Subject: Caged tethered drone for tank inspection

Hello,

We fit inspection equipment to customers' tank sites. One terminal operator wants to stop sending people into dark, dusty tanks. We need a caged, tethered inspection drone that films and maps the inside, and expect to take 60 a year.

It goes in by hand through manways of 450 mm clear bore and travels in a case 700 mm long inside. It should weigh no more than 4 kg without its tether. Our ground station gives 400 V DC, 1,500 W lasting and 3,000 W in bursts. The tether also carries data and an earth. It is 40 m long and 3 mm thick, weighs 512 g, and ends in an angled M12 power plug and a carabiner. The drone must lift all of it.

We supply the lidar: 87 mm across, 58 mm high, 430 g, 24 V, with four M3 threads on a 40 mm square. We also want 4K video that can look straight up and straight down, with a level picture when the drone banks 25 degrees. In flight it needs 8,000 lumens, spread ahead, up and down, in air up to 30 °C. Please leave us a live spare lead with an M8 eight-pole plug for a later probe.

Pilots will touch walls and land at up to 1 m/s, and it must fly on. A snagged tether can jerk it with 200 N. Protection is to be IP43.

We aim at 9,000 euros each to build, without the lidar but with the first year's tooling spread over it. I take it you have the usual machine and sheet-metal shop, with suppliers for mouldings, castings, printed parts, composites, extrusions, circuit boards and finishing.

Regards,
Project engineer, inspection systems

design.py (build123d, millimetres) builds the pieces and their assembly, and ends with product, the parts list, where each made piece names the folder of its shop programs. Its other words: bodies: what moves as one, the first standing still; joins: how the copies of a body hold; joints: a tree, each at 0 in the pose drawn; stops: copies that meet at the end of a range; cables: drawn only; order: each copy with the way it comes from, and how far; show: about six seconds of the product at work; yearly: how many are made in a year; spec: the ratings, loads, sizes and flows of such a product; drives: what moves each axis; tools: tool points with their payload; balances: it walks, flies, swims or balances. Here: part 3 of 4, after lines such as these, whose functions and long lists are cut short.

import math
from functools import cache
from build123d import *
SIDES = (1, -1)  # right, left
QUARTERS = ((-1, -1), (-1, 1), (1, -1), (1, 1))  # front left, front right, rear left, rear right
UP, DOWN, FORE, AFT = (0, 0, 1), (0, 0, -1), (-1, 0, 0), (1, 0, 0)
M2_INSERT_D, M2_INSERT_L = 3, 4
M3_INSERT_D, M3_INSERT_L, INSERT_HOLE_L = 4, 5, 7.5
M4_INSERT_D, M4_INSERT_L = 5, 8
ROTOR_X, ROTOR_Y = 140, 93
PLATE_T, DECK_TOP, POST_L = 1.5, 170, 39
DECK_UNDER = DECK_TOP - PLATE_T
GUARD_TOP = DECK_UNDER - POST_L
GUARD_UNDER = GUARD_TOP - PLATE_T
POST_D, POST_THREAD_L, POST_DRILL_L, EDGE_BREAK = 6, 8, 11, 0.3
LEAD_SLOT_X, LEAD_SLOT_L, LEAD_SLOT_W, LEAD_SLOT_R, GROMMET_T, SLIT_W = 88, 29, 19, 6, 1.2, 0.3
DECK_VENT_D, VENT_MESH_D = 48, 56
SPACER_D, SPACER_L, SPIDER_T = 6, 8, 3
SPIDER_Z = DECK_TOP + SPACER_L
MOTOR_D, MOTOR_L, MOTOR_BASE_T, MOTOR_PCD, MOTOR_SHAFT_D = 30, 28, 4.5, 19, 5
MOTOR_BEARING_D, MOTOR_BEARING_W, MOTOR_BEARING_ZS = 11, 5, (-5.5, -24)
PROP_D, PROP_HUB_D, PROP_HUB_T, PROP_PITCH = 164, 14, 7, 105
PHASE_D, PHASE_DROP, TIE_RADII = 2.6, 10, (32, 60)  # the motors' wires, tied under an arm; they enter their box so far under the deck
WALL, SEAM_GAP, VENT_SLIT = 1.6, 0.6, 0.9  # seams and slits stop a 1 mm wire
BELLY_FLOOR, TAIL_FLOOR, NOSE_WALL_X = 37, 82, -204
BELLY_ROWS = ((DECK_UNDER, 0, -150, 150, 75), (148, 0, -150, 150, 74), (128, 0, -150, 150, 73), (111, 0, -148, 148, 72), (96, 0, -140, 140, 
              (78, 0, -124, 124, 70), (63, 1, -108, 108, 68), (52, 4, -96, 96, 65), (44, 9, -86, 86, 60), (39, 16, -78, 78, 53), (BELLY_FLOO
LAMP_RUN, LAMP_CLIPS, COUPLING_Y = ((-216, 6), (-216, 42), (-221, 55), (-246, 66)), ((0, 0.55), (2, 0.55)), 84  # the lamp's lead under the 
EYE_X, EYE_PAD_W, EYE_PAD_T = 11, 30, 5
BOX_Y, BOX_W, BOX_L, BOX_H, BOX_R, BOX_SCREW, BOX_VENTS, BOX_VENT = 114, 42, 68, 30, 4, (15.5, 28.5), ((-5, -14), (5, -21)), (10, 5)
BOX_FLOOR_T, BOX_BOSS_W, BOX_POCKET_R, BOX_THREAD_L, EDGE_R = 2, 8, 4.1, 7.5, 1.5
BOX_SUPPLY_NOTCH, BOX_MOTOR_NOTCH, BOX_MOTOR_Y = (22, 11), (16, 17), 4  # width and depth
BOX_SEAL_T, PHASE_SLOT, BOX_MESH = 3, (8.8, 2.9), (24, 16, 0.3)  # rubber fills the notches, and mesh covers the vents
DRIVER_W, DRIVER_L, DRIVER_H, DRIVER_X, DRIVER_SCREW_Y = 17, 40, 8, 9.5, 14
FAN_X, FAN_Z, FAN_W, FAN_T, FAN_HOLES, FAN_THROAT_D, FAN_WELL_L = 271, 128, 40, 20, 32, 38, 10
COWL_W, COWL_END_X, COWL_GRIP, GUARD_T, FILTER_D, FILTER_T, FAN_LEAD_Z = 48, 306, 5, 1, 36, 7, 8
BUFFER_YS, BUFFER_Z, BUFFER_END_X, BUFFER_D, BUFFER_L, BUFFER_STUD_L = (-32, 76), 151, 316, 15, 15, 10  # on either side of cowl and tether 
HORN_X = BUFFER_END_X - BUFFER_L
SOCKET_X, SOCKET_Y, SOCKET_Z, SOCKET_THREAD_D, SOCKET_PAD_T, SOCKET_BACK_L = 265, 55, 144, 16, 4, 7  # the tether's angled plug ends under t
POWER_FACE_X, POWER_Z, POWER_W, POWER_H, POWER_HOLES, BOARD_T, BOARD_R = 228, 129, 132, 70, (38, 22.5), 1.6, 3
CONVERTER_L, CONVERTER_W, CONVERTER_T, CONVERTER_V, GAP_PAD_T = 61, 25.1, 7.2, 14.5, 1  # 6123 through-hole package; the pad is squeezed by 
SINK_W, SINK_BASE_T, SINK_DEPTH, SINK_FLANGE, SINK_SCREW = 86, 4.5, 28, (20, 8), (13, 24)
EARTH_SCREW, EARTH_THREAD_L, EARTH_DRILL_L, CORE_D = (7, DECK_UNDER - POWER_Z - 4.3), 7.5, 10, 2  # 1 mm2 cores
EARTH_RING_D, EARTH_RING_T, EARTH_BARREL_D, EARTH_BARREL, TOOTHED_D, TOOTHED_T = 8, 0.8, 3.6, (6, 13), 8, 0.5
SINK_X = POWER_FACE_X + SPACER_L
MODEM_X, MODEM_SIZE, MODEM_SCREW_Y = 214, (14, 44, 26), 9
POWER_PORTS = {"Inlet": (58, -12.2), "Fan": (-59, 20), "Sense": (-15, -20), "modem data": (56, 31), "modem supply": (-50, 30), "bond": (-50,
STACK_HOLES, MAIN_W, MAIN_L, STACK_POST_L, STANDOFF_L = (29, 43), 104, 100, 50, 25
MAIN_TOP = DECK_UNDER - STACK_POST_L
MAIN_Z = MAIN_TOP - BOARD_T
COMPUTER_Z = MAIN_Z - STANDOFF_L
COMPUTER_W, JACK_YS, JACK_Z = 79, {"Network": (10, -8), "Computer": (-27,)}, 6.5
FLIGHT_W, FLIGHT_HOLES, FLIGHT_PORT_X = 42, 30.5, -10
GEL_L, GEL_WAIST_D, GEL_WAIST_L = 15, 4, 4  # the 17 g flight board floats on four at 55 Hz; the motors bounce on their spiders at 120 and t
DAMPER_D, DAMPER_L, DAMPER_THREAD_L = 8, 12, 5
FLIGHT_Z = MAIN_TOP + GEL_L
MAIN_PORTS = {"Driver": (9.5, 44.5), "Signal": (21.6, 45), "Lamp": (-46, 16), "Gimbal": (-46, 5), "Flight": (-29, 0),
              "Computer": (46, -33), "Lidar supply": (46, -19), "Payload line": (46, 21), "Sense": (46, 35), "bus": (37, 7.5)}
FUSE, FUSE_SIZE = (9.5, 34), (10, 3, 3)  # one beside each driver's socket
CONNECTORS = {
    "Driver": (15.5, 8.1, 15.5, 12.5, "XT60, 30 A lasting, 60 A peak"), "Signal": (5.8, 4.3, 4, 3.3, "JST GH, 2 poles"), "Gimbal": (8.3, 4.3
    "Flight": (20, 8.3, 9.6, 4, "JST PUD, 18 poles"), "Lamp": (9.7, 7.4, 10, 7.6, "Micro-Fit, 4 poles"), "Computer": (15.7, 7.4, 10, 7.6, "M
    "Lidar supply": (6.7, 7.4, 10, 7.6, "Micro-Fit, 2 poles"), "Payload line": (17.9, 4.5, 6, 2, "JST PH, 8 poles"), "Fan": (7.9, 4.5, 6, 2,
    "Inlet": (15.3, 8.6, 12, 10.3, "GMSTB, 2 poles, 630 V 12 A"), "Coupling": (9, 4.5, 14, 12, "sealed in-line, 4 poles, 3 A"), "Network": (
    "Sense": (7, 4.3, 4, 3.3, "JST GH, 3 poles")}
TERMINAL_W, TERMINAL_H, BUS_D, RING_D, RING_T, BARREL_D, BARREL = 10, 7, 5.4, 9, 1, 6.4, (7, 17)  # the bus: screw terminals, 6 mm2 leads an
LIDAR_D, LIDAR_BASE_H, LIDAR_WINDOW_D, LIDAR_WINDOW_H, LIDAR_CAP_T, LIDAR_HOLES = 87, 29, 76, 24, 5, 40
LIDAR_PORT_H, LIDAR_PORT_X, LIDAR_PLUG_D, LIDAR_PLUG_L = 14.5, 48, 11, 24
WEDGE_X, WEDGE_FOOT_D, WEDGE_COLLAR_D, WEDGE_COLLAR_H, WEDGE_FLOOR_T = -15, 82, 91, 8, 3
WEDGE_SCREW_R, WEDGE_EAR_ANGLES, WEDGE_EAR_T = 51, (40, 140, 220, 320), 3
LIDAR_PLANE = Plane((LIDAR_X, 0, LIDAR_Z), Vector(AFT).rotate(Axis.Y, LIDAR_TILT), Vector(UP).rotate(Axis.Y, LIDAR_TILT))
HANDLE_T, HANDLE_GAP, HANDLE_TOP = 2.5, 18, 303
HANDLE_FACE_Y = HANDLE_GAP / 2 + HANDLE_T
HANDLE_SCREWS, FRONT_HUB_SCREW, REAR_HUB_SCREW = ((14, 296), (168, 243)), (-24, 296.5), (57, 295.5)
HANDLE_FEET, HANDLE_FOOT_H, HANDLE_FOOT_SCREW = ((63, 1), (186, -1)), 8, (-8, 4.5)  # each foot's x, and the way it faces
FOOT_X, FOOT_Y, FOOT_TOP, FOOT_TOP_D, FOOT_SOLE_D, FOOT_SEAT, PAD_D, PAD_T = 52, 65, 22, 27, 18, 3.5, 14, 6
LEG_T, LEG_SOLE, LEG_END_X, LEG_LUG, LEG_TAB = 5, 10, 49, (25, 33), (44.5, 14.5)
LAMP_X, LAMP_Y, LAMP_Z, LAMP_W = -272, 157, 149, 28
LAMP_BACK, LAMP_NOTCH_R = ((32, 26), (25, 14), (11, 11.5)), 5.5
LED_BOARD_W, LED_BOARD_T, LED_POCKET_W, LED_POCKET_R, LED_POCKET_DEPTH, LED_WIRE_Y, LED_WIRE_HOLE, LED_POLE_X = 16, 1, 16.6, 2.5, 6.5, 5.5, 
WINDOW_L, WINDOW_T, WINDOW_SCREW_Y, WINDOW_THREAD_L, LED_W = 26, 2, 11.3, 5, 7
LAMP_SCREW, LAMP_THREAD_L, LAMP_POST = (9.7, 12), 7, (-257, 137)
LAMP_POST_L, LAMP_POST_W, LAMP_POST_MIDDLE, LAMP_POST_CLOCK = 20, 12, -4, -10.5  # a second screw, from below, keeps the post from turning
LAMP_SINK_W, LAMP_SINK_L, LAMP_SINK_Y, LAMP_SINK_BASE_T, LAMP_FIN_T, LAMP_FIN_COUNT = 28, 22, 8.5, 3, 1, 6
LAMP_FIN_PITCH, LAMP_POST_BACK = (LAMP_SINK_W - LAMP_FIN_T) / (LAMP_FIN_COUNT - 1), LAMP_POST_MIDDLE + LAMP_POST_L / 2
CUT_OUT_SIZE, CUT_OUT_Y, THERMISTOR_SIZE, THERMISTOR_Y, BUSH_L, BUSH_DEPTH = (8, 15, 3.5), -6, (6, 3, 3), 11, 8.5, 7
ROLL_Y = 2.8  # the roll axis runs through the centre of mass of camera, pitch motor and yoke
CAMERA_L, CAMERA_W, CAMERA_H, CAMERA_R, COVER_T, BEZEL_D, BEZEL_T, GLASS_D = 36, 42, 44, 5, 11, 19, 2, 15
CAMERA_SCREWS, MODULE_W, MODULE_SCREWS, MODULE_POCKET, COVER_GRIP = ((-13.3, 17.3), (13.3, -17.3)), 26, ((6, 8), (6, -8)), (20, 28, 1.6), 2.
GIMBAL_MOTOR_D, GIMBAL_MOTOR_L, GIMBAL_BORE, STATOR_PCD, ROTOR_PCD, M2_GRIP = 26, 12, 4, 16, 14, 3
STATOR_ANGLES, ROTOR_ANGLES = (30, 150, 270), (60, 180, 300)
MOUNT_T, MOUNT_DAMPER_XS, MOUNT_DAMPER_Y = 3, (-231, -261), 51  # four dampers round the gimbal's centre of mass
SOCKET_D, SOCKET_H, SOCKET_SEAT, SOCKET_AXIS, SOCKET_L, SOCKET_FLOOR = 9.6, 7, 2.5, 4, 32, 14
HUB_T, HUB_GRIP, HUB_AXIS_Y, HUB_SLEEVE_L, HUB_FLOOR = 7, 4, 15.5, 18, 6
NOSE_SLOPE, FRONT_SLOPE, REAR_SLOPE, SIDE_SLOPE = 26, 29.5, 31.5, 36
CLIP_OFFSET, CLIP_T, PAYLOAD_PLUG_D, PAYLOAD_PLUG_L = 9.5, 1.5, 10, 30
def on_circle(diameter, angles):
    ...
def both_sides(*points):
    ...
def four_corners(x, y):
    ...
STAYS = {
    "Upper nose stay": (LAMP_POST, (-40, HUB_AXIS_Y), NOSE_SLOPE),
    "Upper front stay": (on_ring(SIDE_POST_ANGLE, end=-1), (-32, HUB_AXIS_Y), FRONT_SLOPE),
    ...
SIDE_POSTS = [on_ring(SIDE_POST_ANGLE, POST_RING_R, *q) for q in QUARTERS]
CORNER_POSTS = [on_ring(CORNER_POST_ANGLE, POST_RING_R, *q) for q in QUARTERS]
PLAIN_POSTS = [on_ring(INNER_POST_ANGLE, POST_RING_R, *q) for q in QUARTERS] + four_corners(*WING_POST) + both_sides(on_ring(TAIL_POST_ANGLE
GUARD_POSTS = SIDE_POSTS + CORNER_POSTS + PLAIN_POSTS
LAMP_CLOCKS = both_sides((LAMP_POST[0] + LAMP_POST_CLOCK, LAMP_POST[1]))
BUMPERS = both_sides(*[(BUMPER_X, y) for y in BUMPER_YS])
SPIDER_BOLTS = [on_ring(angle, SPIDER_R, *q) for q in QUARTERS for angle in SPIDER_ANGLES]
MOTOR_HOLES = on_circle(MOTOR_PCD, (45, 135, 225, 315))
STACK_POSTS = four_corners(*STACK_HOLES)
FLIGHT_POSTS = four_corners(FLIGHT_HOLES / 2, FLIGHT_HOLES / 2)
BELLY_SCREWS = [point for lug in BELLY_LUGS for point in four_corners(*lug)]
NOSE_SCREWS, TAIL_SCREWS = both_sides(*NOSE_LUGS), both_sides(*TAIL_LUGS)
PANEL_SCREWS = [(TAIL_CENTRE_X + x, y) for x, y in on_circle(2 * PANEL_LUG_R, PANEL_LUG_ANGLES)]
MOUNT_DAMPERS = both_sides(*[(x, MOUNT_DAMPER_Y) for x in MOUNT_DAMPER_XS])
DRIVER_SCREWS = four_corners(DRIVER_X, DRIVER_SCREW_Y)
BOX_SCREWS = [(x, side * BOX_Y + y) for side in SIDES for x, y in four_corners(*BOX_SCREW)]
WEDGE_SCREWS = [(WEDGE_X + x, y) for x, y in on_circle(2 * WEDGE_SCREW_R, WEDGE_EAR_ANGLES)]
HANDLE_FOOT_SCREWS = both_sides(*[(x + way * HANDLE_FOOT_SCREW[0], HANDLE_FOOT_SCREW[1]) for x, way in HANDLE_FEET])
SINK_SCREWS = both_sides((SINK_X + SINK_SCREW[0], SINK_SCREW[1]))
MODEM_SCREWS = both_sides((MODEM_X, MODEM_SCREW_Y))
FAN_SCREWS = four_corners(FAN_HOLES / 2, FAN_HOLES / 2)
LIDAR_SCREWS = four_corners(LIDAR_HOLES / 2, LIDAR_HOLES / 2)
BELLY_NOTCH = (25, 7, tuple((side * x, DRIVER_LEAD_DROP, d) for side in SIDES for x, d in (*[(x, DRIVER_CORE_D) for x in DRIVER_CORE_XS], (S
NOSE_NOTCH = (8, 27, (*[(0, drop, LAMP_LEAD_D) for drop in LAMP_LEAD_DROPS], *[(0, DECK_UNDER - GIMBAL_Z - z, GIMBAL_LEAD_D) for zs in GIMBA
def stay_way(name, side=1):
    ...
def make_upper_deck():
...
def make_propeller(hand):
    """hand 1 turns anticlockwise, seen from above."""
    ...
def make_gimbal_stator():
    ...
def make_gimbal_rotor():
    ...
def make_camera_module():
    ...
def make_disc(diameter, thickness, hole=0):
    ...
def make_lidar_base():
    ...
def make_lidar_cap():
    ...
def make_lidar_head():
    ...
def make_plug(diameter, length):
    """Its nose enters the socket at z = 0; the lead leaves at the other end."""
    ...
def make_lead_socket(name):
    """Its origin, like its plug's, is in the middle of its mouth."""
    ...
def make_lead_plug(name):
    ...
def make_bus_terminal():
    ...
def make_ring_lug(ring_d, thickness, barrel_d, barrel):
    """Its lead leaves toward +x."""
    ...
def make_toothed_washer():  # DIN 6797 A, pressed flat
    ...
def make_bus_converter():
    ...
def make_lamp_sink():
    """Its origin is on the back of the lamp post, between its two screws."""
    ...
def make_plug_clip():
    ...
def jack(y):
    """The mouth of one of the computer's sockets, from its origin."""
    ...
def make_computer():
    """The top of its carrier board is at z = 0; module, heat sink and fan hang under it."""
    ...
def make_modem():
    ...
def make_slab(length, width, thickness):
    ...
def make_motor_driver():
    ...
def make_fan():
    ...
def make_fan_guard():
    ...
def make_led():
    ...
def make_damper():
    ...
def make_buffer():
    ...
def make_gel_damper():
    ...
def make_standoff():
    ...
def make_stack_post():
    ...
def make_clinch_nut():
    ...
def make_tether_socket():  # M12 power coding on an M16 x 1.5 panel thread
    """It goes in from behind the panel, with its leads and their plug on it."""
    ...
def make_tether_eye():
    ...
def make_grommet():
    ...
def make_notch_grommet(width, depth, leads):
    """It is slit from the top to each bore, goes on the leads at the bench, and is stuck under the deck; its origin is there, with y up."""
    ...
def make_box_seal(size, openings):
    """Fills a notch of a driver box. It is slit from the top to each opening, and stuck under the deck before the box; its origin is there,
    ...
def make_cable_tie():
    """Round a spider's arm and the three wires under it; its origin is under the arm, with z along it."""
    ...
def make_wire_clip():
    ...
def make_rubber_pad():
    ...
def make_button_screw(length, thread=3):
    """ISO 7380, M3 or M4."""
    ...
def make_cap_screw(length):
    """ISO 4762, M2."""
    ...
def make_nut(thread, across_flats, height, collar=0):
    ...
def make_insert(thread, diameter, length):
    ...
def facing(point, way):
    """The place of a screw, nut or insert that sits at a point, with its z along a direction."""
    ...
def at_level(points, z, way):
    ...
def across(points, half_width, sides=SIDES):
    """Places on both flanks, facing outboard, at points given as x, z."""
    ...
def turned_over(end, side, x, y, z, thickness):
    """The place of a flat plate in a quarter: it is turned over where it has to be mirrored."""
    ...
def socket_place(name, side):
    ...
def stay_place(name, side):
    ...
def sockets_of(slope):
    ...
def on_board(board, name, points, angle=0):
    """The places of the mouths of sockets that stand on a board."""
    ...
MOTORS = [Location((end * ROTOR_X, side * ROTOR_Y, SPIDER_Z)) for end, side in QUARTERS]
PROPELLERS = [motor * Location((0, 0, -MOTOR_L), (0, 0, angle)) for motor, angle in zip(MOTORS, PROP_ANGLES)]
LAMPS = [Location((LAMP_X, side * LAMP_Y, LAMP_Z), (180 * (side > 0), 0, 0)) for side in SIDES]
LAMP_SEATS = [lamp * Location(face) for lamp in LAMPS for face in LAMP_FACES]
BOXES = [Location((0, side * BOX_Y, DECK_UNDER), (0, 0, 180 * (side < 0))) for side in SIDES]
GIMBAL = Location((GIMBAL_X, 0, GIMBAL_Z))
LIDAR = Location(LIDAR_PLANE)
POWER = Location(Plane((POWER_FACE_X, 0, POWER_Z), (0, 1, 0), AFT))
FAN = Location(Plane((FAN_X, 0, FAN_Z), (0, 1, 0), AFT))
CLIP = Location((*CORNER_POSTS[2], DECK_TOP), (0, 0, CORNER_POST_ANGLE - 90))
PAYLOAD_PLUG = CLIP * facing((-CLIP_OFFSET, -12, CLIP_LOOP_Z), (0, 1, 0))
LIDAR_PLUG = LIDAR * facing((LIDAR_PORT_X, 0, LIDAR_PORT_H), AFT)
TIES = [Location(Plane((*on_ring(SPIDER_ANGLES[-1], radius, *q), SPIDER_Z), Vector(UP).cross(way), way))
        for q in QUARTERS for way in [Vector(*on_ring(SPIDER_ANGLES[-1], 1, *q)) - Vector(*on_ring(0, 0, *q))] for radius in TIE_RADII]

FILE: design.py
WIRE_CLIPS = [Location(Plane((x0 + share * (x1 - x0), side * (y0 + share * (y1 - y0)), DECK_UNDER), (x1 - x0, side * (y1 - y0), 0), UP))
              for side in SIDES for k, share in LAMP_CLIPS for (x0, y0), (x1, y1) in [LAMP_RUN[k:k + 2]]]
NOTCH_GROMMETS = [Location(Plane((0, side * (BELLY_ROWS[0][4] - WALL / 2 - 0.15), DECK_UNDER), AFT, (0, -1, 0))) for side in SIDES]
NOSE_GROMMET = Location(Plane((NOSE_WALL_X + WALL / 2, ROLL_Y, DECK_UNDER), (0, 1, 0), AFT))
SUPPLY_OPENINGS = tuple((x, drop, d + 0.1, d + 0.1) for x, drop, d in BELLY_NOTCH[2])
SUPPLY_SEALS = [Location(Plane((0, side * (BOX_Y - BOX_L / 2), DECK_UNDER), (side, 0, 0), (0, -side, 0))) for side in SIDES]
MOTOR_SEALS = [Location(Plane((end * BOX_W / 2, side * (BOX_Y + BOX_MOTOR_Y), DECK_UNDER), (0, end, 0), (end, 0, 0))) for end, side in QUARTERS]
BOX_MESHES = [box * Location(Plane((0, BOX_L / 2, (BOX_VENTS[0][1] + BOX_VENTS[1][1]) / 2), AFT, (0, 1, 0))) for box in BOXES]
LAMP_POSTS = [Location((LAMP_POST[0], side * LAMP_POST[1], LAMP_Z), (180 * (side > 0), 0, 0)) for side in SIDES]
BUFFERS = [facing((HORN_X, y, BUFFER_Z), AFT) for y in BUFFER_YS]
EARTH_LUGS = [Location(Plane((SINK_X + EARTH_SCREW[0], side * (SINK_W / 2 + TOOTHED_T), POWER_Z + EARTH_SCREW[1]), DOWN, (0, side, 0))) for side in SIDES]
MAIN = Location((0, 0, MAIN_TOP))
TERMINALS = [MAIN * Location(point) for point in both_sides(MAIN_PORTS["bus"])] + [POWER * Location((*point, -BOARD_T), (180, 0, 0)) for point in both_sides(POWER_PORTS["bus"])]

SOCKETS = {  # on the main board, but for the far ends of the flight and the sense lead, the power board's inlet and fan, and the lamps' couplings
    **{name: on_board(MAIN, name, four_corners(*MAIN_PORTS[name])) for name in ("Driver", "Signal")},
    **{name: on_board(MAIN, name, [MAIN_PORTS[name]], 90) for name in ("Computer", "Lidar supply", "Payload line")},
    **{name: on_board(MAIN, name, both_sides(MAIN_PORTS[name]), 90) for name in ("Lamp", "Gimbal")},
    "Sense": on_board(MAIN, "Sense", [MAIN_PORTS["Sense"]], 90) + on_board(POWER * Location((*POWER_PORTS["Sense"], -BOARD_T), (180, 0, 0)), "Sense", [(0, 0)]),
    "Flight": on_board(MAIN, "Flight", [MAIN_PORTS["Flight"]], 90) + on_board(Location((0, 0, FLIGHT_Z + BOARD_T)), "Flight", [(FLIGHT_PORT_X, 0)], 90),
    **{name: on_board(POWER, name, [POWER_PORTS[name]], 90) for name in ("Inlet", "Fan")},
    "Coupling": [Location(Plane((LAMP_RUN[-1][0], side * (COUPLING_Y + CONNECTORS["Coupling"][2]), DECK_UNDER - CONNECTORS["Coupling"][1] / 2), AFT, (0, side, 0))) for side in SIDES]}
JACKS = {name: [Location((0, 0, COMPUTER_Z)) * Location(jack(y)) for y in ys] for name, ys in JACK_YS.items()}
PLUGS = {name: SOCKETS.get(name, []) + JACKS.get(name, []) for name in CONNECTORS}
LEG_LUGS = [(end * LEG_LUG[0], LEG_LUG[1]) for end in SIDES]
LEG_TABS = [(end * LEG_TAB[0], LEG_TAB[1]) for end in SIDES]
HANDLE_FOOT_BOLTS = [(x, DECK_TOP + HANDLE_FOOT_H / 2) for x, _ in HANDLE_FEET]

# Fasteners: for each kind, its sets by what they hold. The black screws have a dry locking patch, and the nuts a nylon ring; the zinc screws carry current, and have none.
FASTENERS = {
    "Screw M3x6": {
        "motors": [motor * facing((x, y, SPIDER_T), UP) for motor in MOTORS for x, y in MOTOR_HOLES],
        "flight dampers": at_level(FLIGHT_POSTS, MAIN_Z, DOWN),
        "flight board": at_level(FLIGHT_POSTS, FLIGHT_Z + BOARD_T, UP),
        "gimbal dampers": at_level(MOUNT_DAMPERS, DECK_UNDER - DAMPER_L - MOUNT_T, DOWN),
        "gimbal": at_level(MOUNT_DAMPERS, DECK_TOP, UP)},
    "Screw M3x8": {
        "stack posts": at_level(STACK_POSTS, DECK_TOP, UP),
        "handle feet": at_level(HANDLE_FOOT_SCREWS, DECK_UNDER, DOWN),
        "lidar": [LIDAR * facing((x, y, -WEDGE_FLOOR_T), DOWN) for x, y in LIDAR_SCREWS],
        "wedge": at_level(WEDGE_SCREWS, DECK_TOP + WEDGE_EAR_T, UP),
        "computer": at_level(STACK_POSTS, COMPUTER_Z - BOARD_T, DOWN),
        "modem": at_level(MODEM_SCREWS, DECK_TOP, UP),
        "panel": at_level(PANEL_SCREWS, DECK_TOP, UP),
        "shells": at_level(BELLY_SCREWS + NOSE_SCREWS + TAIL_SCREWS, DECK_TOP, UP),
        "boxes": at_level(BOX_SCREWS, DECK_TOP, UP),
        "post tops": at_level(PLAIN_POSTS + CORNER_POSTS[:2] + CORNER_POSTS[3:], DECK_TOP, UP),
        "bumpers": at_level(BUMPERS, DECK_TOP, UP),
        "guards": at_level(PLAIN_POSTS + CORNER_POSTS[:2] + BUMPERS + LAMP_CLOCKS, GUARD_UNDER, DOWN),
        **{("handle", side): across(HANDLE_SCREWS, HANDLE_FACE_Y, [side]) for side in SIDES},
        **{("handle legs", side): across(HANDLE_FOOT_BOLTS, HANDLE_FACE_Y, [side]) for side in SIDES},
        **{("feet", side): across(LEG_TABS, FOOT_Y + FOOT_SEAT, [side]) for side in SIDES}},
    "Screw M3x10": {
        "clip": [CLIP * facing((0, 0, CLIP_T), UP)],
        "side posts": at_level(SIDE_POSTS, DECK_TOP + SOCKET_SEAT, UP),
        **{("lamp post", k): at_level([point], DECK_TOP + SOCKET_SEAT, UP) for k, point in enumerate(both_sides(LAMP_POST))},
        "lower sockets": at_level(SIDE_POSTS + both_sides(LAMP_POST) + CORNER_POSTS[2:], GUARD_UNDER - SOCKET_SEAT, DOWN),
        **{("leg", side): across(LEG_LUGS, FOOT_Y, [side]) for side in SIDES}},
    "Screw M3x12": {
        **{("hubs", side): across((FRONT_HUB_SCREW, REAR_HUB_SCREW), HANDLE_FACE_Y + HUB_GRIP, [side]) for side in SIDES}},
    "Screw M3x14": {"power board": [POWER * facing((u, v, -BOARD_T), DOWN) for u, v in four_corners(*POWER_HOLES)]},
    "Screw M3x18": {
        "spiders": at_level(SPIDER_BOLTS, SPIDER_Z + SPIDER_T, UP),
        **{("lamp", side): [lamp * facing((LAMP_SCREW[0], LAMP_W / 2 + LAMP_POST_W, way * LAMP_SCREW[1]), (0, 1, 0)) for way in SIDES] for side, lamp in zip(SIDES, LAMPS)}},
    "Screw M3x30": {"cowl": [FAN * facing((u, v, FAN_T + COWL_GRIP), UP) for u, v in FAN_SCREWS]},
    "Screw M4x6": {"main bus": [place * Location((0, 0, TERMINAL_H + RING_T)) for place in TERMINALS[:2]], "power bus": [place * Location((0, 0, TERMINAL_H + RING_T)) for place in TERMINALS[2:]]},
    "Screw M4x8": {
        "sink": at_level(SINK_SCREWS, DECK_TOP + TOOTHED_T, UP),
        **{("earth", k): [lug * Location((0, 0, EARTH_RING_T + TOOTHED_T))] for k, lug in enumerate(EARTH_LUGS)}},
    "Toothed washer M4": {  # they bite into bare metal, and keep the joint pressed
        "deck bond": at_level(SINK_SCREWS, DECK_TOP, UP),
        **{("under lug", k): [lug * Location((0, 0, -TOOTHED_T))] for k, lug in enumerate(EARTH_LUGS)},
        **{("on lug", k): [lug * Location((0, 0, EARTH_RING_T))] for k, lug in enumerate(EARTH_LUGS)}},
    "Screw M2x6": {
        **{("drivers", k): [box * facing((x, y, -BOX_H), DOWN) for x, y in DRIVER_SCREWS] for k, box in enumerate(BOXES)},
        **{("fins", k): [post * facing((LAMP_POST_BACK + LAMP_SINK_BASE_T, 0, way * LAMP_FIN_PITCH), AFT) for way in SIDES] for k, post in enumerate(LAMP_POSTS)},
        **{("window", k): [seat * facing((0, side * WINDOW_SCREW_Y, WINDOW_T), UP) for side in SIDES] for k, seat in enumerate(LAMP_SEATS)},
        "roll stator": [GIMBAL * facing(*seat) for seat in motor_screws(ROLL_STATOR, False)],
        "roll rotor": [GIMBAL * facing(*seat) for seat in motor_screws(ROLL_STATOR, True)],
        "pitch stator": [GIMBAL * facing(*seat) for seat in motor_screws(PITCH_STATOR, False)],
        "pitch rotor": [GIMBAL * facing(*seat) for seat in motor_screws(PITCH_STATOR, True)],
        "camera module": [GIMBAL * place for place in across(MODULE_SCREWS, MODULE_W / 2 + M2_GRIP, [-1])],
        "camera cover": [GIMBAL * place for place in across(CAMERA_SCREWS, CAMERA_W / 2 - COVER_T + COVER_GRIP, [-1])]},
    "Lock nut M3": {"spider nuts": at_level(SPIDER_BOLTS, DECK_UNDER, DOWN)},
    "Lock nut M5": {
        "propeller nuts": [propeller * facing((0, 0, -PROP_HUB_T), DOWN) for propeller in PROPELLERS],
        "eye nut": [facing((EYE_X, 0, BELLY_FLOOR + EYE_PAD_T + 1), UP)]},
    "Insert M2": {"Camera case-1": [GIMBAL * place for place in across(CAMERA_SCREWS, CAMERA_W / 2 - COVER_T, [-1])]},
    "Insert M3": {  # by the copy that they are melted into
        "Belly shell-1": at_level(BELLY_SCREWS, DECK_UNDER, UP) + across(LEG_LUGS, FOOT_Y - LEG_T),
        "Nose shell-1": at_level(NOSE_SCREWS, DECK_UNDER, UP),
        "Tail shell-1": at_level(TAIL_SCREWS, DECK_UNDER, UP),
        "Tail panel-1": at_level(PANEL_SCREWS, DECK_UNDER, UP) + [FAN * facing((u, v, 0), UP) for u, v in FAN_SCREWS],
        "Handle core-1": across((*HANDLE_SCREWS, FRONT_HUB_SCREW, REAR_HUB_SCREW), HANDLE_GAP / 2),
        **{f"Handle foot-{k + 1}": at_level(HANDLE_FOOT_SCREWS[2 * k:2 * k + 2], DECK_TOP, DOWN) + across([HANDLE_FOOT_BOLTS[k]], HANDLE_GAP / 2) for k in range(2)},
        **{f"Bumper-{k + 1}": at_level([point], DECK_UNDER, UP) + at_level([point], GUARD_TOP, DOWN) for k, point in enumerate(BUMPERS)}},
    "Insert M4": {"horns": BUFFERS},
}


def places(kind):
    return [place for group in FASTENERS[kind].values() for place in group]


if __name__ == "__main__":
    assembly = Compound(children=[
        Location((0, 0, DECK_UNDER)) * make_upper_deck(),  # Upper deck-1
        *[turned_over(1, side, 0, 0, GUARD_UNDER, PLATE_T) * make_lower_guard() for side in SIDES],  # Lower guard
        *[Location((x, y, GUARD_TOP)) * make_post() for x, y in GUARD_POSTS],  # Post
        *[Location((x, y, MAIN_TOP)) * make_stack_post() for x, y in STACK_POSTS],  # Stack post
        *[place * make_clinch_nut() for place in at_level(WEDGE_SCREWS, DECK_UNDER, DOWN)],  # Clinch nut
        *[Location((x, y, GUARD_TOP + POST_L / 2)) * make_bumper() for x, y in BUMPERS],  # Bumper
        Location((LEAD_SLOT_X, 0, DECK_UNDER)) * make_grommet(),  # Grommet-1
        Location((WEDGE_X, 0, DECK_TOP)) * make_disc(VENT_MESH_D, 0.3),  # Vent mesh-1
        *[place * make_wire_clip() for place in WIRE_CLIPS],  # Wire clip
        Location((0, 0, DECK_TOP)) * make_camera_rim(),  # Camera rim-1
        *[Location((x, y, DECK_TOP)) * make_spacer() for x, y in SPIDER_BOLTS],  # Spacer
        *[POWER * Location(point) * make_spacer() for point in four_corners(*POWER_HOLES)],  # Spacer
        *[turned_over(end, side, end * ROTOR_X, side * ROTOR_Y, SPIDER_Z, SPIDER_T) * make_motor_spider() for end, side in QUARTERS],  # Motor spider
        *[place * make_cable_tie() for place in TIES],  # Cable tie
        *[motor * make_motor_base() for motor in MOTORS],  # Motor base
        *[motor * make_motor_winding() for motor in MOTORS],  # Motor winding
        *[motor * Location((0, 0, z)) * make_motor_bearing() for motor in MOTORS for z in MOTOR_BEARING_ZS],  # Motor bearing
        *[motor * make_motor_bell() for motor in MOTORS],  # Motor bell
        *[PROPELLERS[k] * make_propeller(-1) for k in (0, 3)],  # Propeller CW
        *[PROPELLERS[k] * make_propeller(1) for k in (1, 2)],  # Propeller CCW
        *[box * make_driver_box() for box in BOXES],  # Driver box
        *[box * Location((way * DRIVER_X, 0, BOX_FLOOR_T - BOX_H)) * make_motor_driver() for box in BOXES for way in SIDES],  # Motor driver
        Location() * make_belly_shell(),  # Belly shell-1
        *[place * make_notch_grommet(*BELLY_NOTCH) for place in NOTCH_GROMMETS],  # Notch grommet
        Location() * make_nose_shell(),  # Nose shell-1
        NOSE_GROMMET * make_notch_grommet(*NOSE_NOTCH),  # Nose grommet-1
        *[place * make_box_seal(BOX_SUPPLY_NOTCH, SUPPLY_OPENINGS) for place in SUPPLY_SEALS],  # Supply seal
        *[place * make_box_seal(BOX_MOTOR_NOTCH, ((0, PHASE_DROP, *PHASE_SLOT),)) for place in MOTOR_SEALS],  # Motor seal
        *[place * make_slab(*BOX_MESH) for place in BOX_MESHES],  # Box mesh
        Location() * make_tail_shell(),  # Tail shell-1
        Location() * make_tail_panel(),  # Tail panel-1
        *[place * make_buffer() for place in BUFFERS],  # Rubber buffer
        Location((EYE_X, 0, BELLY_FLOOR)) * make_tether_eye(),  # Tether eye-1
        Location((EYE_X, 0, BELLY_FLOOR + EYE_PAD_T)) * make_disc(10, 1, 5.3),  # Washer M5-1
        Location(SOCKET_PLANE) * make_tether_socket(),  # Tether socket-1
        Location(SOCKET_PLANE.offset(SOCKET_PAD_T)) * make_nut(SOCKET_THREAD_D, 19, 3),  # Socket nut-1
        FAN * make_fan(),  # Fan-1
        FAN * Location((0, 0, FAN_T)) * make_fan_guard(),  # Fan guard-1
        FAN * Location((0, 0, FAN_T + GUARD_T)) * make_disc(FILTER_D, FILTER_T),  # Air filter-1
        FAN * make_fan_cowl(),  # Fan cowl-1
        POWER * Location((0, 0, -BOARD_T)) * make_power_board(),  # Power board-1
        *[POWER * Location((0, way * CONVERTER_V, 0)) * make_bus_converter() for way in SIDES],  # Bus converter
        *[POWER * Location((0, way * CONVERTER_V, CONVERTER_T)) * make_slab(CONVERTER_L, CONVERTER_W, GAP_PAD_T) for way in SIDES],  # Thermal pad
        Location((SINK_X, 0, POWER_Z)) * make_heat_sink(),  # Heat sink-1
        Location((MODEM_X, 0, DECK_UNDER)) * make_modem(),  # Modem-1
        Location((0, 0, MAIN_Z)) * make_main_board(),  # Main board-1
        *[MAIN * Location(point) * make_slab(*FUSE_SIZE) for point in four_corners(*FUSE)],  # Driver fuse
        *[Location((x, y, MAIN_TOP)) * make_gel_damper() for x, y in FLIGHT_POSTS],  # Gel damper
        *[Location((x, y, DECK_UNDER - DAMPER_L)) * make_damper() for x, y in MOUNT_DAMPERS],  # Damper
        Location((0, 0, FLIGHT_Z)) * make_flight_board(),  # Flight board-1
        *[Location((x, y, MAIN_Z)) * make_standoff() for x, y in STACK_POSTS],  # Standoff
        Location((0, 0, COMPUTER_Z)) * make_computer(),  # Computer-1
        *[place * make_bus_terminal() for place in TERMINALS],  # Bus terminal
        *[place * Location((0, 0, TERMINAL_H)) * make_ring_lug(RING_D, RING_T, BARREL_D, BARREL) for place in TERMINALS],  # Ring lug
        *[place * make_ring_lug(EARTH_RING_D, EARTH_RING_T, EARTH_BARREL_D, EARTH_BARREL) for place in EARTH_LUGS],  # Earth lug
        *[place * make_lead_socket("Driver") for place in SOCKETS["Driver"]],  # Driver socket
        *[place * make_lead_plug("Driver") for place in PLUGS["Driver"]],  # Driver plug
        *[place * make_lead_socket("Signal") for place in SOCKETS["Signal"]],  # Signal socket
        *[place * make_lead_plug("Signal") for place in PLUGS["Signal"]],  # Signal plug
        *[place * make_lead_socket("Gimbal") for place in SOCKETS["Gimbal"]],  # Gimbal socket
        *[place * make_lead_plug("Gimbal") for place in PLUGS["Gimbal"]],  # Gimbal plug
        *[place * make_lead_socket("Flight") for place in SOCKETS["Flight"]],  # Flight socket
        *[place * make_lead_plug("Flight") for place in PLUGS["Flight"]],  # Flight plug
        *[place * make_lead_socket("Lamp") for place in SOCKETS["Lamp"]],  # Lamp socket
        *[place * make_lead_plug("Lamp") for place in PLUGS["Lamp"]],  # Lamp plug
        *[place * make_lead_socket("Computer") for place in SOCKETS["Computer"]],  # Computer socket
        *[place * make_lead_plug("Computer") for place in PLUGS["Computer"]],  # Computer plug
        *[place * make_lead_socket("Lidar supply") for place in SOCKETS["Lidar supply"]],  # Lidar supply socket
        *[place * make_lead_plug("Lidar supply") for place in PLUGS["Lidar supply"]],  # Lidar supply plug
        *[place * make_lead_socket("Payload line") for place in SOCKETS["Payload line"]],  # Payload line socket
        *[place * make_lead_plug("Payload line") for place in PLUGS["Payload line"]],  # Payload line plug
        *[place * make_lead_socket("Fan") for place in SOCKETS["Fan"]],  # Fan socket
        *[place * make_lead_plug("Fan") for place in PLUGS["Fan"]],  # Fan plug
        *[place * make_lead_socket("Sense") for place in SOCKETS["Sense"]],  # Sense socket
        *[place * make_lead_plug("Sense") for place in PLUGS["Sense"]],  # Sense plug
        *[place * make_lead_socket("Inlet") for place in SOCKETS["Inlet"]],  # Inlet socket
        *[place * make_lead_plug("Inlet") for place in PLUGS["Inlet"]],  # Inlet plug
        *[place * make_lead_socket("Coupling") for place in SOCKETS["Coupling"]],  # Coupling socket
        *[place * make_lead_plug("Coupling") for place in PLUGS["Coupling"]],  # Coupling plug
        *[place * make_lead_plug("Network") for place in PLUGS["Network"]],  # Network plug
        Location() * make_lidar_wedge(),  # Lidar wedge-1
        LIDAR * make_lidar_base(),  # Lidar base-1
        LIDAR * Location((0, 0, LIDAR_BASE_H)) * make_disc(LIDAR_WINDOW_D, LIDAR_WINDOW_H, LIDAR_WINDOW_D - 4),  # Lidar window-1
        LIDAR * Location((0, 0, LIDAR_BASE_H + LIDAR_WINDOW_H)) * make_lidar_cap(),  # Lidar cap-1
        LIDAR * Location((0, 0, LIDAR_BASE_H)) * make_lidar_head(),  # Lidar head-1
        LIDAR_PLUG * make_plug(LIDAR_PLUG_D, LIDAR_PLUG_L),  # Lidar plug-1
        CLIP * make_plug_clip(),  # Plug clip-1
        PAYLOAD_PLUG * make_plug(PAYLOAD_PLUG_D, PAYLOAD_PLUG_L),  # Payload plug-1
        *[Location((x, 0, DECK_TOP), (0, 0, 180 * (way < 0))) * make_handle_foot() for x, way in HANDLE_FEET],  # Handle foot
        Location() * make_handle_core(),  # Handle core-1
        *[Location((0, y, 0), (90, 0, 0)) * make_handle_plate() for y in (HANDLE_FACE_Y, -HANDLE_GAP / 2)],  # Handle plate
        *[post * make_lamp_post() for post in LAMP_POSTS],  # Lamp post
        *[post * Location((LAMP_POST_BACK, 0, 0)) * make_lamp_sink() for post in LAMP_POSTS],  # Lamp sink
        *[lamp * make_lamp_pod() for lamp in LAMPS],  # Lamp pod
        *[seat * Location((0, 0, -LED_POCKET_DEPTH)) * make_led_board() for seat in LAMP_SEATS],  # LED board
        *[seat * Location((0, 0, LED_BOARD_T - LED_POCKET_DEPTH)) * make_led() for seat in LAMP_SEATS],  # LED
        *[seat * facing((0, LED_WIRE_Y, -BUSH_DEPTH), DOWN) * make_disc(LED_WIRE_HOLE - 0.1, BUSH_L, 4) for seat in LAMP_SEATS],  # Wire bush
        *[lamp * Location(Plane((LAMP_BACK[-1][0], CUT_OUT_Y, 0), UP, AFT)) * make_slab(*CUT_OUT_SIZE) for lamp in LAMPS],  # Thermal cut-out
        *[lamp * Location(Plane((LAMP_BACK[-1][0], THERMISTOR_Y, 0), UP, AFT)) * make_slab(*THERMISTOR_SIZE) for lamp in LAMPS],  # Thermistor
        *[seat * make_lamp_window() for seat in LAMP_SEATS],  # Lamp window
        GIMBAL * make_gimbal_mount(),  # Gimbal mount-1
        *[GIMBAL * Location(face) * make_gimbal_stator() for face in (ROLL_STATOR, PITCH_STATOR)],  # Gimbal stator
        *[GIMBAL * Location(face) * make_gimbal_rotor() for face in (ROLL_STATOR, PITCH_STATOR)],  # Gimbal rotor
        GIMBAL * make_yoke(),  # Yoke-1
        GIMBAL * make_camera_case(),  # Camera case-1
        GIMBAL * make_camera_cover(),  # Camera cover-1
        GIMBAL * make_camera_module(),  # Camera module-1
        GIMBAL * facing((-CAMERA_L / 2, 0, 0), FORE) * make_disc(GLASS_D, 1),  # Camera glass-1
        *[Location((0, y, 0), (90, 0, 0)) * make_leg() for y in (FOOT_Y, LEG_T - FOOT_Y)],  # Leg
        Location((-FOOT_X, FOOT_Y, 0)) * make_foot(-1, 1),  # Front right foot-1
        Location((-FOOT_X, -FOOT_Y, 0)) * make_foot(-1, -1),  # Front left foot-1
        Location((FOOT_X, FOOT_Y, 0)) * make_foot(1, 1),  # Rear right foot-1
        Location((FOOT_X, -FOOT_Y, 0)) * make_foot(1, -1),  # Rear left foot-1
        *[Location((x, y, PAD_T)) * make_rubber_pad() for x, y in four_corners(FOOT_X, FOOT_Y)],  # Rubber pad
        Location((FRONT_HUB_SCREW[0], HANDLE_FACE_Y, FRONT_HUB_SCREW[1])) * make_hub(FRONT_HUB_STAYS, FRONT_HUB_SCREW, 1),  # Front right hub-1
        Location((FRONT_HUB_SCREW[0], -HANDLE_FACE_Y, FRONT_HUB_SCREW[1])) * make_hub(FRONT_HUB_STAYS, FRONT_HUB_SCREW, -1),  # Front left hub-1
        Location((REAR_HUB_SCREW[0], HANDLE_FACE_Y, REAR_HUB_SCREW[1])) * make_hub(REAR_HUB_STAYS, REAR_HUB_SCREW, 1),  # Rear right hub-1
        Location((REAR_HUB_SCREW[0], -HANDLE_FACE_Y, REAR_HUB_SCREW[1])) * make_hub(REAR_HUB_STAYS, REAR_HUB_SCREW, -1),  # Rear left hub-1
        *[stay_place("Upper nose stay", side) * make_stay("Upper nose stay") for side in SIDES],  # Upper nose stay
        *[stay_place("Upper front stay", side) * make_stay("Upper front stay") for side in SIDES],  # Upper front stay
        *[stay_place("Upper rear stay", side) * make_stay("Upper rear stay") for side in SIDES],  # Upper rear stay
        *[stay_place("Lower nose stay", side) * make_stay("Lower nose stay") for side in SIDES],  # Lower nose stay
        *[stay_place(name, side) * make_stay("Lower front stay") for name, side in sockets_of(SIDE_SLOPE)],  # Lower side stay
        *[stay_place("Lower tail stay", side) * make_stay("Lower tail stay") for side in SIDES],  # Lower tail stay

        *[socket_place(*stay) * make_socket(NOSE_SLOPE) for stay in sockets_of(NOSE_SLOPE)],  # Nose stay socket
        *[socket_place(*stay) * make_socket(FRONT_SLOPE) for stay in sockets_of(FRONT_SLOPE)],  # Front stay socket
        *[socket_place(*stay) * make_socket(REAR_SLOPE) for stay in sockets_of(REAR_SLOPE)],  # Rear stay socket
        *[socket_place(*stay) * make_socket(SIDE_SLOPE) for stay in sockets_of(SIDE_SLOPE)],  # Side stay socket
        *[place * make_button_screw(6) for place in places("Screw M3x6")],  # Screw M3x6
        *[place * make_button_screw(8) for place in places("Screw M3x8")],  # Screw M3x8
        *[place * make_button_screw(10) for place in places("Screw M3x10")],  # Screw M3x10
        *[place * make_button_screw(12) for place in places("Screw M3x12")],  # Screw M3x12
        *[place * make_button_screw(14) for place in places("Screw M3x14")],  # Screw M3x14
        *[place * make_button_screw(18) for place in places("Screw M3x18")],  # Screw M3x18
        *[place * make_button_screw(30) for place in places("Screw M3x30")],  # Screw M3x30
        *[place * make_button_screw(6, 4) for place in places("Screw M4x6")],  # Screw M4x6
        *[place * make_button_screw(8, 4) for place in places("Screw M4x8")],  # Screw M4x8
        *[place * make_toothed_washer() for place in places("Toothed washer M4")],  # Toothed washer M4
        *[place * make_cap_screw(6) for place in places("Screw M2x6")],  # Screw M2x6
        *[place * make_nut(3, 5.5, 2.4, 1.6) for place in places("Lock nut M3")],  # Lock nut M3
        *[place * make_nut(5, 8, 4.7, 1.5) for place in places("Lock nut M5")],  # Lock nut M5
        *[place * make_insert(2, M2_INSERT_D, M2_INSERT_L) for place in places("Insert M2")],  # Insert M2
        *[place * make_insert(3, M3_INSERT_D, M3_INSERT_L) for place in places("Insert M3")],  # Insert M3
        *[place * make_insert(4, M4_INSERT_D, M4_INSERT_L) for place in places("Insert M4")],  # Insert M4
    ])


def copies(piece, count, first=1):
    return [f"{piece}-{k}" for k in range(first, first + count)]


def fasteners(key):
    """The copies of one set of FASTENERS."""
    for kind, sets in FASTENERS.items():
        if key in sets:
            keys = list(sets)
            return copies(kind, len(sets[key]), 1 + sum(len(sets[k]) for k in keys[:keys.index(key)]))


def put(names, way, travel=30):
    return {"put": [names] if isinstance(names, str) else names, "from": [round(v, 4) for v in Vector(way)], "travel": travel}


def axis_of(place):
    return Plane(place).z_dir


def drive_in(key, travel=25):
    """Steps that fit one set of fasteners, each along its own axis."""
    ways = {}
    for name, place in zip(fasteners(key), next(sets[key] for sets in FASTENERS.values() if key in sets)):
        ways.setdefault(tuple(round(v, 4) + 0 for v in axis_of(place)), []).append(name)
    return [put(names, way, travel) for way, names in ways.items()]


def aside(name, first, steps, way, travel):
    """A group that is built on its first copy, and then fitted as one."""
    return [{"group": name, "steps": [{"put": [first] if isinstance(first, str) else first}, *steps]}, put("@" + name, way, travel)]


def with_inserts(copy, way, travel, steps=()):
    return aside(copy.replace("-", " ").lower(), copy, [*drive_in(copy, 10), *steps], way, travel)


def stay_copies(name, side):
    """The rod and the socket of one stay."""
    slope = abs(STAYS[name][2])
    number = sockets_of(slope).index((name, side)) + 1
    rod = f"Lower side stay-{number}" if slope == SIDE_SLOPE else f"{name}-{SIDES.index(side) + 1}"
    return rod, {NOSE_SLOPE: "Nose", FRONT_SLOPE: "Front", REAR_SLOPE: "Rear", SIDE_SLOPE: "Side"}[slope] + f" stay socket-{number}"


# Each hub and foot, with its stays and its side
FORKS = {f"{end} {flank} {kind}-1": (stays, side) for flank, side in zip(("right", "left"), SIDES)
         for end, kind, stays in (("Front", "hub", FRONT_HUB_STAYS), ("Rear", "hub", REAR_HUB_STAYS), ("Front", "foot", FRONT_FOOT_STAYS), ("Rear", "foot", REAR_FOOT_STAYS))}
FEET = ("Front left foot-1", "Front right foot-1", "Rear left foot-1", "Rear right foot-1")


def stay_sockets(names, sides=SIDES):
    return [stay_copies(name, side)[1] for name in names for side in sides]


def fork_steps(holder):
    """The rods are pushed home in their hub or foot, in slow epoxy, and laid into their sockets while it is wet: the aircraft is their jig."""
    stays, side = FORKS[holder]
    steps = [put(stay_copies(name, side)[0], -stay_way(name, side), 25) for name in stays]
    if holder in FEET:
        steps.append(put(f"Rubber pad-{FEET.index(holder) + 1}", DOWN, 10))
    return aside(holder[:-2].lower() + " with stays", holder, steps, DOWN if holder in FEET else UP, 40)


def lamp_steps(k):
    steps = []
    for seat in range(3 * k, 3 * k + 3):
        out = axis_of(LAMP_SEATS[seat])
        steps.append(put(f"Wire bush-{seat + 1}", out, 20))
        steps += aside(f"led board {seat + 1}", f"LED board-{seat + 1}", [put(f"LED-{seat + 1}", out, 10)], out, 15)
        steps += [put(f"Lamp window-{seat + 1}", out, 15), *drive_in(("window", seat))]
    steps += [put([f"Thermal cut-out-{k + 1}", f"Thermistor-{k + 1}"], AFT), put(f"Lamp post-{k + 1}", (0, -SIDES[k], 0), 20), *drive_in(("lamp", SIDES[k])),
              put(f"Lamp sink-{k + 1}", AFT), *drive_in(("fins", k))]
    return [*aside(f"lamp {k + 1}", f"Lamp pod-{k + 1}", steps, DOWN, 70), put(stay_sockets(["Upper nose stay"], [SIDES[k]]), UP), *drive_in(("lamp post", k))]


def earth_steps(k):
    return [*drive_in(("under lug", k), 10), put(f"Earth lug-{k + 1}", axis_of(EARTH_LUGS[k]), 10), *drive_in(("on lug", k), 10), *drive_in(("earth", k), 10)]


def plug_in(*names):
    """Steps that push these plugs home."""
    return [put(f"{name} plug-{k}", axis_of(place), round(0.7 * CONNECTORS[name][2] + 1)) for name in names for k, place in enumerate(PLUGS[name], 1)]


def threads(points, way, diameter, length, male=False, pitch=None):
    pitch = pitch or {2: 0.4, 3: 0.5, 4: 0.7, 5: 0.8}[diameter]
    return [{"male": male, "d": diameter, "pitch": pitch, "from": list(point), "to": list(Vector(point) + Vector(way) * length)} for point in points]


def made(name, material, finish, **words):
    return {name: {"folder": name.lower().replace(" ", "_"), "material": material, "finish": finish, **words}}


def bought(name, finish, grams, **words):
    return {"bought": name, "finish": finish, "grams": grams, **words}


CARBON, SHEET, NYLON, SHELL, RED, BLACK_METAL = "#26272a plastic", "#26272a anodised", "#1f2022 plastic", "#2b2c2f plastic", "#b3121b anodised", "#19191b anodised"
ROTOR_NAMES = ("front left rotor", "front right rotor", "rear left rotor", "rear right rotor")
PROPELLER_COPIES = ("Propeller CW-1", "Propeller CCW-1", "Propeller CCW-2", "Propeller CW-2")
ROTOR_SENSES = (-1, 1, 1, -1)
MOTOR = "brushless outrunner motor 2514, 1050 rpm/V, 25 V 600 W"
GIMBAL_MOTOR = "gimbal motor 26 x 12 with hollow shaft, encoder and driver, 12 V 3 W"
LIDAR_UNIT = "spinning lidar with its own motor and encoder, 64 beams, 24 V 16 W, bears 34 V"
LIDAR_UP = LIDAR_PLANE.z_dir
LIDAR_COPIES = ["Lidar base-1", "Lidar head-1", "Lidar window-1", "Lidar cap-1"]
SOCKET_COPIES = {name: copies(f"{name} socket", len(SOCKETS[name])) for name in SOCKETS}
SOLDERED = {"Main board-1": [*copies("Bus terminal", 2), *copies("Driver fuse", 4), *[copy for name in MAIN_PORTS if name in SOCKETS for copy in SOCKET_COPIES[name] if copy not in ("Flight socket-2", "Sense socket-2")]],
            "Flight board-1": ["Flight socket-2"], "Power board-1": ["Inlet socket-1", "Fan socket-1", *copies("Bus converter", 2), *copies("Bus terminal", 2, 3), "Sense socket-2"]}

PIECES = {
    **made("Upper deck", "aluminium 7075-T6", SHEET),
    **made("Lower guard", "aluminium 7075-T6", SHEET),
    **made("Motor spider", "aluminium 7075-T6", SHEET),
    **made("Handle plate", "phenolic laminate", CARBON),
    **{name: made(name, "spring steel", "#26272a paint")[name] for name in ("Upper nose stay", "Upper front stay", "Upper rear stay", "Lower nose stay", "Lower side stay", "Lower tail stay")},
    **made("Post", "aluminium 6061-T6", BLACK_METAL, threads=threads([(0, 0, 0)], UP, 3, POST_THREAD_L) + threads([(0, 0, POST_L)], DOWN, 3, POST_THREAD_L)),
    **made("Spacer", "aluminium 6061-T6", BLACK_METAL),
    **made("Leg", "aluminium 6061-T6", RED),
    **made("Lamp pod", "aluminium 6061-T6", RED),
    **made("Lamp post", "aluminium 6061-T6", BLACK_METAL),
    **made("Driver box", "aluminium 6061-T6", BLACK_METAL, threads=threads([(x, y, 0) for x, y in four_corners(*BOX_SCREW)], DOWN, 3, BOX_THREAD_L)),
    **made("Camera cover", "aluminium 6061-T6", BLACK_METAL),
    **made("Heat sink", "aluminium 6063-T6", BLACK_METAL),
    **made("Lamp window", "PC", "clear"),
    **{name: made(name, "PA12", SHELL)[name] for name in ("Belly shell", "Nose shell", "Tail shell", "Tail panel")},
    **{name: made(name, "PA12", NYLON)[name] for name in (
        "Bumper", "Camera rim", "Fan cowl", "Lidar wedge", "Handle foot", "Handle core", "Gimbal mount", "Yoke", "Camera case",
        "Front right foot", "Front left foot", "Rear right foot", "Rear left foot", "Front right hub", "Front left hub", "Rear right hub", "Rear left hub",
        "Nose stay socket", "Front stay socket", "Rear stay socket", "Side stay socket")},
    **{name: made(name, "FR4", "green")[name] for name in ("Power board", "Main board", "Flight board")},
    **made("LED board", "FR4", "white"),
    "Motor base": bought(MOTOR, BLACK_METAL, 10, threads=threads([(x, y, 0) for x, y in MOTOR_HOLES], DOWN, 3, MOTOR_BASE_T)),
    "Motor winding": bought(MOTOR, "copper", 36),
    "Motor bearing": bought(MOTOR, "steel", 1.8),
    "Motor bell": bought(MOTOR, BLACK_METAL, 30, threads=threads([(0, 0, -MOTOR_L - PROP_HUB_T + 1)], DOWN, 5, 9, male=True)),
    "Propeller CW": bought("propeller 164 x 105, two blades, clockwise", "#4a4b4f plastic", 7, material="PA6-GF30"),
    "Propeller CCW": bought("propeller 164 x 105, two blades, anticlockwise", "#4a4b4f plastic", 7, material="PA6-GF30"),
    "Motor driver": bought("brushless motor driver (ESC) 25 V 45 A, bears 40 V, freewheeling with no regenerative braking, potted, with heat spreader", "#8c1a1a anodised", 20,
                           threads=threads([(0, way * DRIVER_SCREW_Y, 0) for way in SIDES], UP, 2, 4.6)),
    "Gimbal stator": bought(GIMBAL_MOTOR, BLACK_METAL, 13, threads=threads([(x, y, 0) for x, y in on_circle(STATOR_PCD, STATOR_ANGLES)], UP, 2, 3.6)),
    "Gimbal rotor": bought(GIMBAL_MOTOR, BLACK_METAL, 10, threads=threads([(x, y, GIMBAL_MOTOR_L) for x, y in on_circle(ROTOR_PCD, [a + 180 for a in ROTOR_ANGLES])], DOWN, 2, 3.6)),
    "Camera module": bought("camera module 3840 x 2160, fixed lens 88 x 56 degrees, 12 V 3 W", "black plastic", 30, threads=threads([(x, -MODULE_W / 2, z) for x, z in MODULE_SCREWS], (0, 1, 0), 2, 4)),
    "Camera glass": bought("glass window 15 x 1", "clear", 0.5, material="glass"),
    "Lidar base": bought(LIDAR_UNIT, "aluminium", 235, threads=threads([(x, y, 0) for x, y in LIDAR_SCREWS], UP, 3, 6.5)),
    "Lidar window": bought(LIDAR_UNIT, "#08080a plastic", 15),
    "Lidar cap": bought(LIDAR_UNIT, "aluminium", 60),
    "Lidar head": bought(LIDAR_UNIT, "dark grey plastic", 120),
    "Lidar plug": bought("keyed lidar plug, 14 poles, on its lead", "#8c1a2a plastic", 9),
    "Payload plug": bought("keyed payload plug M8, 8 poles, with cap", "#77696b plastic", 8),
    "Plug clip": bought("nylon P-clip 10", NYLON, 0.5, material="PA6"),
    "Computer": bought("embedded GPU computer on carrier 100 x 79 with heat sink and fan, 12 V 20 W", "dark grey plastic", 175),
    "Modem": bought("powerline modem 80 Mbit/s, 24 V 3 W, bears 36 V", "aluminium", 30, threads=threads([(0, side * MODEM_SCREW_Y, 0) for side in SIDES], DOWN, 3, POST_THREAD_L)),
    "Bus converter": bought("isolated bus converter module 6123, 24 leads, 400 V to 25 V, 62 A", "black plastic", 41),
    "Thermal pad": bought("thermal pad 61 x 25 x 1", "grey rubber", 3, material="silicone"),
    "Fan": bought("fan 40 x 40 x 20 with tacho wire, 24 V 4 W, bears 28 V", "black plastic", 30),
    "Fan guard": bought("finger guard for a 40 mm fan", "black plastic", 1, material="PA6"),
    "Air filter": bought("open-cell air filter 36 x 7", "dark grey foam", 0.5, material="foam"),
    "LED": bought("white power LED 7070, 5.6 V 12 W, 2050 lm", "#f2e25a plastic", 0.1),
    "Thermal cut-out": bought("bimetal thermal cut-out, opens at 100 C, 24 V 5 A", "white plastic", 1),
    "Thermistor": bought("NTC thermistor 100k, B 3950, potted, on leads", "black plastic", 0.3),
    "Lamp sink": bought("finned heat sink 28 x 28 x 22", "aluminium", 15, material="aluminium 6063-T6"),
    "Wire bush": bought("silicone sleeve 4.9 x 4, 8.5 long", "black rubber", 0.1, material="silicone"),
    "Wire clip": bought("self-adhesive wire clip 3.5", NYLON, 0.2, material="PA6"),
    "Cable tie": bought("cable tie 2.5 wide", NYLON, 0.1, material="PA6"),
    "Vent mesh": bought("self-adhesive water-repellent polyester vent mesh 56", "black plastic", 0.2, material="PET"),
    "Notch grommet": bought("self-adhesive slit slide-in grommet for a 25 x 7 notch, six leads", "black rubber", 1, material="rubber"),
    "Nose grommet": bought("self-adhesive slit slide-in grommet for an 8 x 27 notch, seven leads", "black rubber", 1.2, material="rubber"),
    "Supply seal": bought("self-adhesive slit rubber plug for a 22 x 11 notch, six leads", "black rubber", 0.8, material="rubber"),
    "Motor seal": bought("self-adhesive slit rubber plug for a 16 x 17 notch, three leads side by side", "black rubber", 1, material="rubber"),
    "Box mesh": bought("self-adhesive water-repellent polyester vent mesh 24 x 16, openings under 0.5", "black plastic", 0.1, material="PET"),
    **{f"{name} socket": bought(f"keyed socket, {CONNECTORS[name][4]}", "black plastic", round(math.prod(CONNECTORS[name][:3]) / 600, 1)) for name in SOCKETS},
    **{f"{name} plug": bought(f"keyed plug, {kind}", "dark grey plastic", round(length * width * grip / 500, 1)) for name, (length, width, _, grip, kind) in CONNECTORS.items()},
    "Bus terminal": bought("board screw terminal M4, 16 pins, 130 A", "tin", 5, threads=threads([(0, 0, TERMINAL_H)], DOWN, 4, TERMINAL_H - 1)),
    "Ring lug": bought("ring lug M4 for 6 mm2, crimped on its lead", "tin", 2, material="copper"),
    "Earth lug": bought("ring lug M4 for 1 mm2, crimped on its lead", "tin", 0.6, material="copper"),
    "Driver fuse": bought("fast board fuse 30 A, 60 V DC, 10 x 3 x 3", "white plastic", 0.3),
    "Toothed washer M4": bought("toothed lock washer DIN 6797 A 4.3", "zinc steel", 0.1, material="spring steel"),
    "Rubber buffer": bought("rubber buffer 15 x 15, 45 N/mm, stud M4 x 10", "black rubber", 6, threads=threads([(0, 0, 0)], DOWN, 4, BUFFER_STUD_L, male=True)),
    "Clinch nut": {"bought": "CLINCH M3"},
    "Stack post": bought("hexagon standoff M3 x 50, female both ends", "aluminium", 3.2, material="aluminium 6061-T6",
                         threads=threads([(0, 0, 0)], UP, 3, POST_THREAD_L) + threads([(0, 0, STACK_POST_L)], DOWN, 3, POST_THREAD_L)),
    "Gel damper": bought("silicone gel damper 7 x 15, 0.5 N/mm, M3 female both ends", "grey rubber", 1,
                         threads=threads([(0, 0, 0)], UP, 3, DAMPER_THREAD_L) + threads([(0, 0, GEL_L)], DOWN, 3, DAMPER_THREAD_L)),
    "Damper": bought("rubber damper 8 x 12, M3 female both ends", "black rubber", 1.6, threads=threads([(0, 0, 0)], UP, 3, DAMPER_THREAD_L) + threads([(0, 0, DAMPER_L)], DOWN, 3, DAMPER_THREAD_L)),
    "Standoff": bought("hexagon standoff M3 x 25, male and female", "aluminium", 1.7, material="aluminium 6061-T6",
                       threads=threads([(0, 0, 0)], UP, 3, 6, male=True) + threads([(0, 0, -STANDOFF_L)], UP, 3, 8)),
    "Tether socket": bought("back-panel socket M12, power coding, two poles and earth, with seal, 630 V 12 A", "black plastic", 14, threads=threads([(0, 0, 0)], UP, SOCKET_THREAD_D, 8, male=True, pitch=1.5)),
    "Socket nut": bought("panel nut M16 x 1.5", "brass", 3, threads=threads([(0, 0, 0)], UP, SOCKET_THREAD_D, 3, pitch=1.5)),
    "Tether eye": bought("eye bolt M5 x 14", "stainless steel", 10, material="stainless steel 316", threads=threads([(0, 0, 0)], UP, 5, 14, male=True)),
    "Grommet": bought("split oval membrane grommet 29 x 19 for 1.5 mm plate", "black rubber", 1, material="rubber"),
    "Washer M5": {"bought": "ISO7089 M5"},
    "Rubber pad": {"bought": "FOOT 14x6", "finish": "black rubber"},
    **{f"Screw M3x{length}": {"bought": f"ISO7380 M3x{length}", "finish": "blackened steel"} for length in (6, 8, 10, 12, 14, 18, 30)},
    "Screw M2x6": {"bought": "ISO4762 M2x6", "finish": "blackened steel"},
    **{f"Screw M4x{length}": {"bought": f"ISO7380 M4x{length}", "finish": "zinc steel"} for length in (6, 8)},
    "Lock nut M3": {"bought": "ISO10511 M3"},
    "Lock nut M5": {"bought": "ISO7040 M5"},
    "Insert M2": {"bought": f"INSERT M2x{M2_INSERT_L}"},
    "Insert M3": {"bought": f"INSERT M3x{M3_INSERT_L}"},
    "Insert M4": {"bought": f"INSERT M4x{M4_INSERT_L}"},
}

# Every lead is laid and plugged in while the frame is open, and its slit grommet is put on it after that. The shells then slide onto the grommets, the belly last, over the tongues of nose and tail.
# Each post is screwed on as it is put. A stay socket's screw is left snug until its rod has turned it into line, and is then tightened.
ORDER = [
    {"put": ["Upper deck-1"]}, put(copies("Clinch nut", 4), DOWN), put("Vent mesh-1", UP), put(copies("Wire clip", 4) + SOCKET_COPIES["Coupling"], DOWN),
    put(copies("Spacer", 16), UP), put(copies("Motor spider", 4), UP), *drive_in("spiders"), *drive_in("spider nuts"),
    *[put([f"Motor base-{k}", f"Motor winding-{k}", *copies("Motor bearing", 2, 2 * k - 1), f"Motor bell-{k}"], DOWN, 40) for k in range(1, 5)], *drive_in("motors"),
    {"put": copies("Cable tie", len(TIES)), "in_place": "tied"},
    put(copies("Stack post", 4), DOWN), *drive_in("stack posts"),
    *with_inserts("Handle foot-1", UP, 20), *with_inserts("Handle foot-2", UP, 20), *drive_in("handle feet"),
    *aside("main board", "Main board-1", [
        put(SOLDERED["Main board-1"], UP), put(copies("Ring lug", 2), UP), *drive_in("main bus"), put(copies("Gel damper", 4), UP), *drive_in("flight dampers"),
        put("Flight board-1", UP), put(SOLDERED["Flight board-1"], UP), *drive_in("flight board"), *plug_in("Flight")], DOWN, 50),
    put(copies("Standoff", 4), DOWN), put("Computer-1", DOWN), *drive_in("computer"),
    *aside("power unit", "Power board-1", [
        put(SOLDERED["Power board-1"][:4], AFT), put(SOLDERED["Power board-1"][4:], FORE),
        put(copies("Thermal pad", 2), AFT), put(copies("Spacer", 4, 17), AFT), put("Heat sink-1", AFT), *drive_in("power board"), *earth_steps(1)], DOWN, 40),
    *drive_in("deck bond"), *drive_in("sink"), put("Modem-1", DOWN, 80), *drive_in("modem"), put(copies("Ring lug", 2, 3), FORE), *drive_in("power bus"),
    *with_inserts("Tail panel-1", AFT, 40, [put("Tether socket-1", -SOCKET_PLANE.z_dir), put("Socket nut-1", SOCKET_PLANE.z_dir),
                                            put("Fan-1", AFT), put("Fan guard-1", AFT), put("Air filter-1", AFT), put("Fan cowl-1", AFT, 40), *drive_in("cowl", 40),
                                            *drive_in("horns", 10), put(copies("Rubber buffer", 2), AFT, 15)]),
    *drive_in("panel"), *earth_steps(0), *plug_in("Inlet", "Fan"),
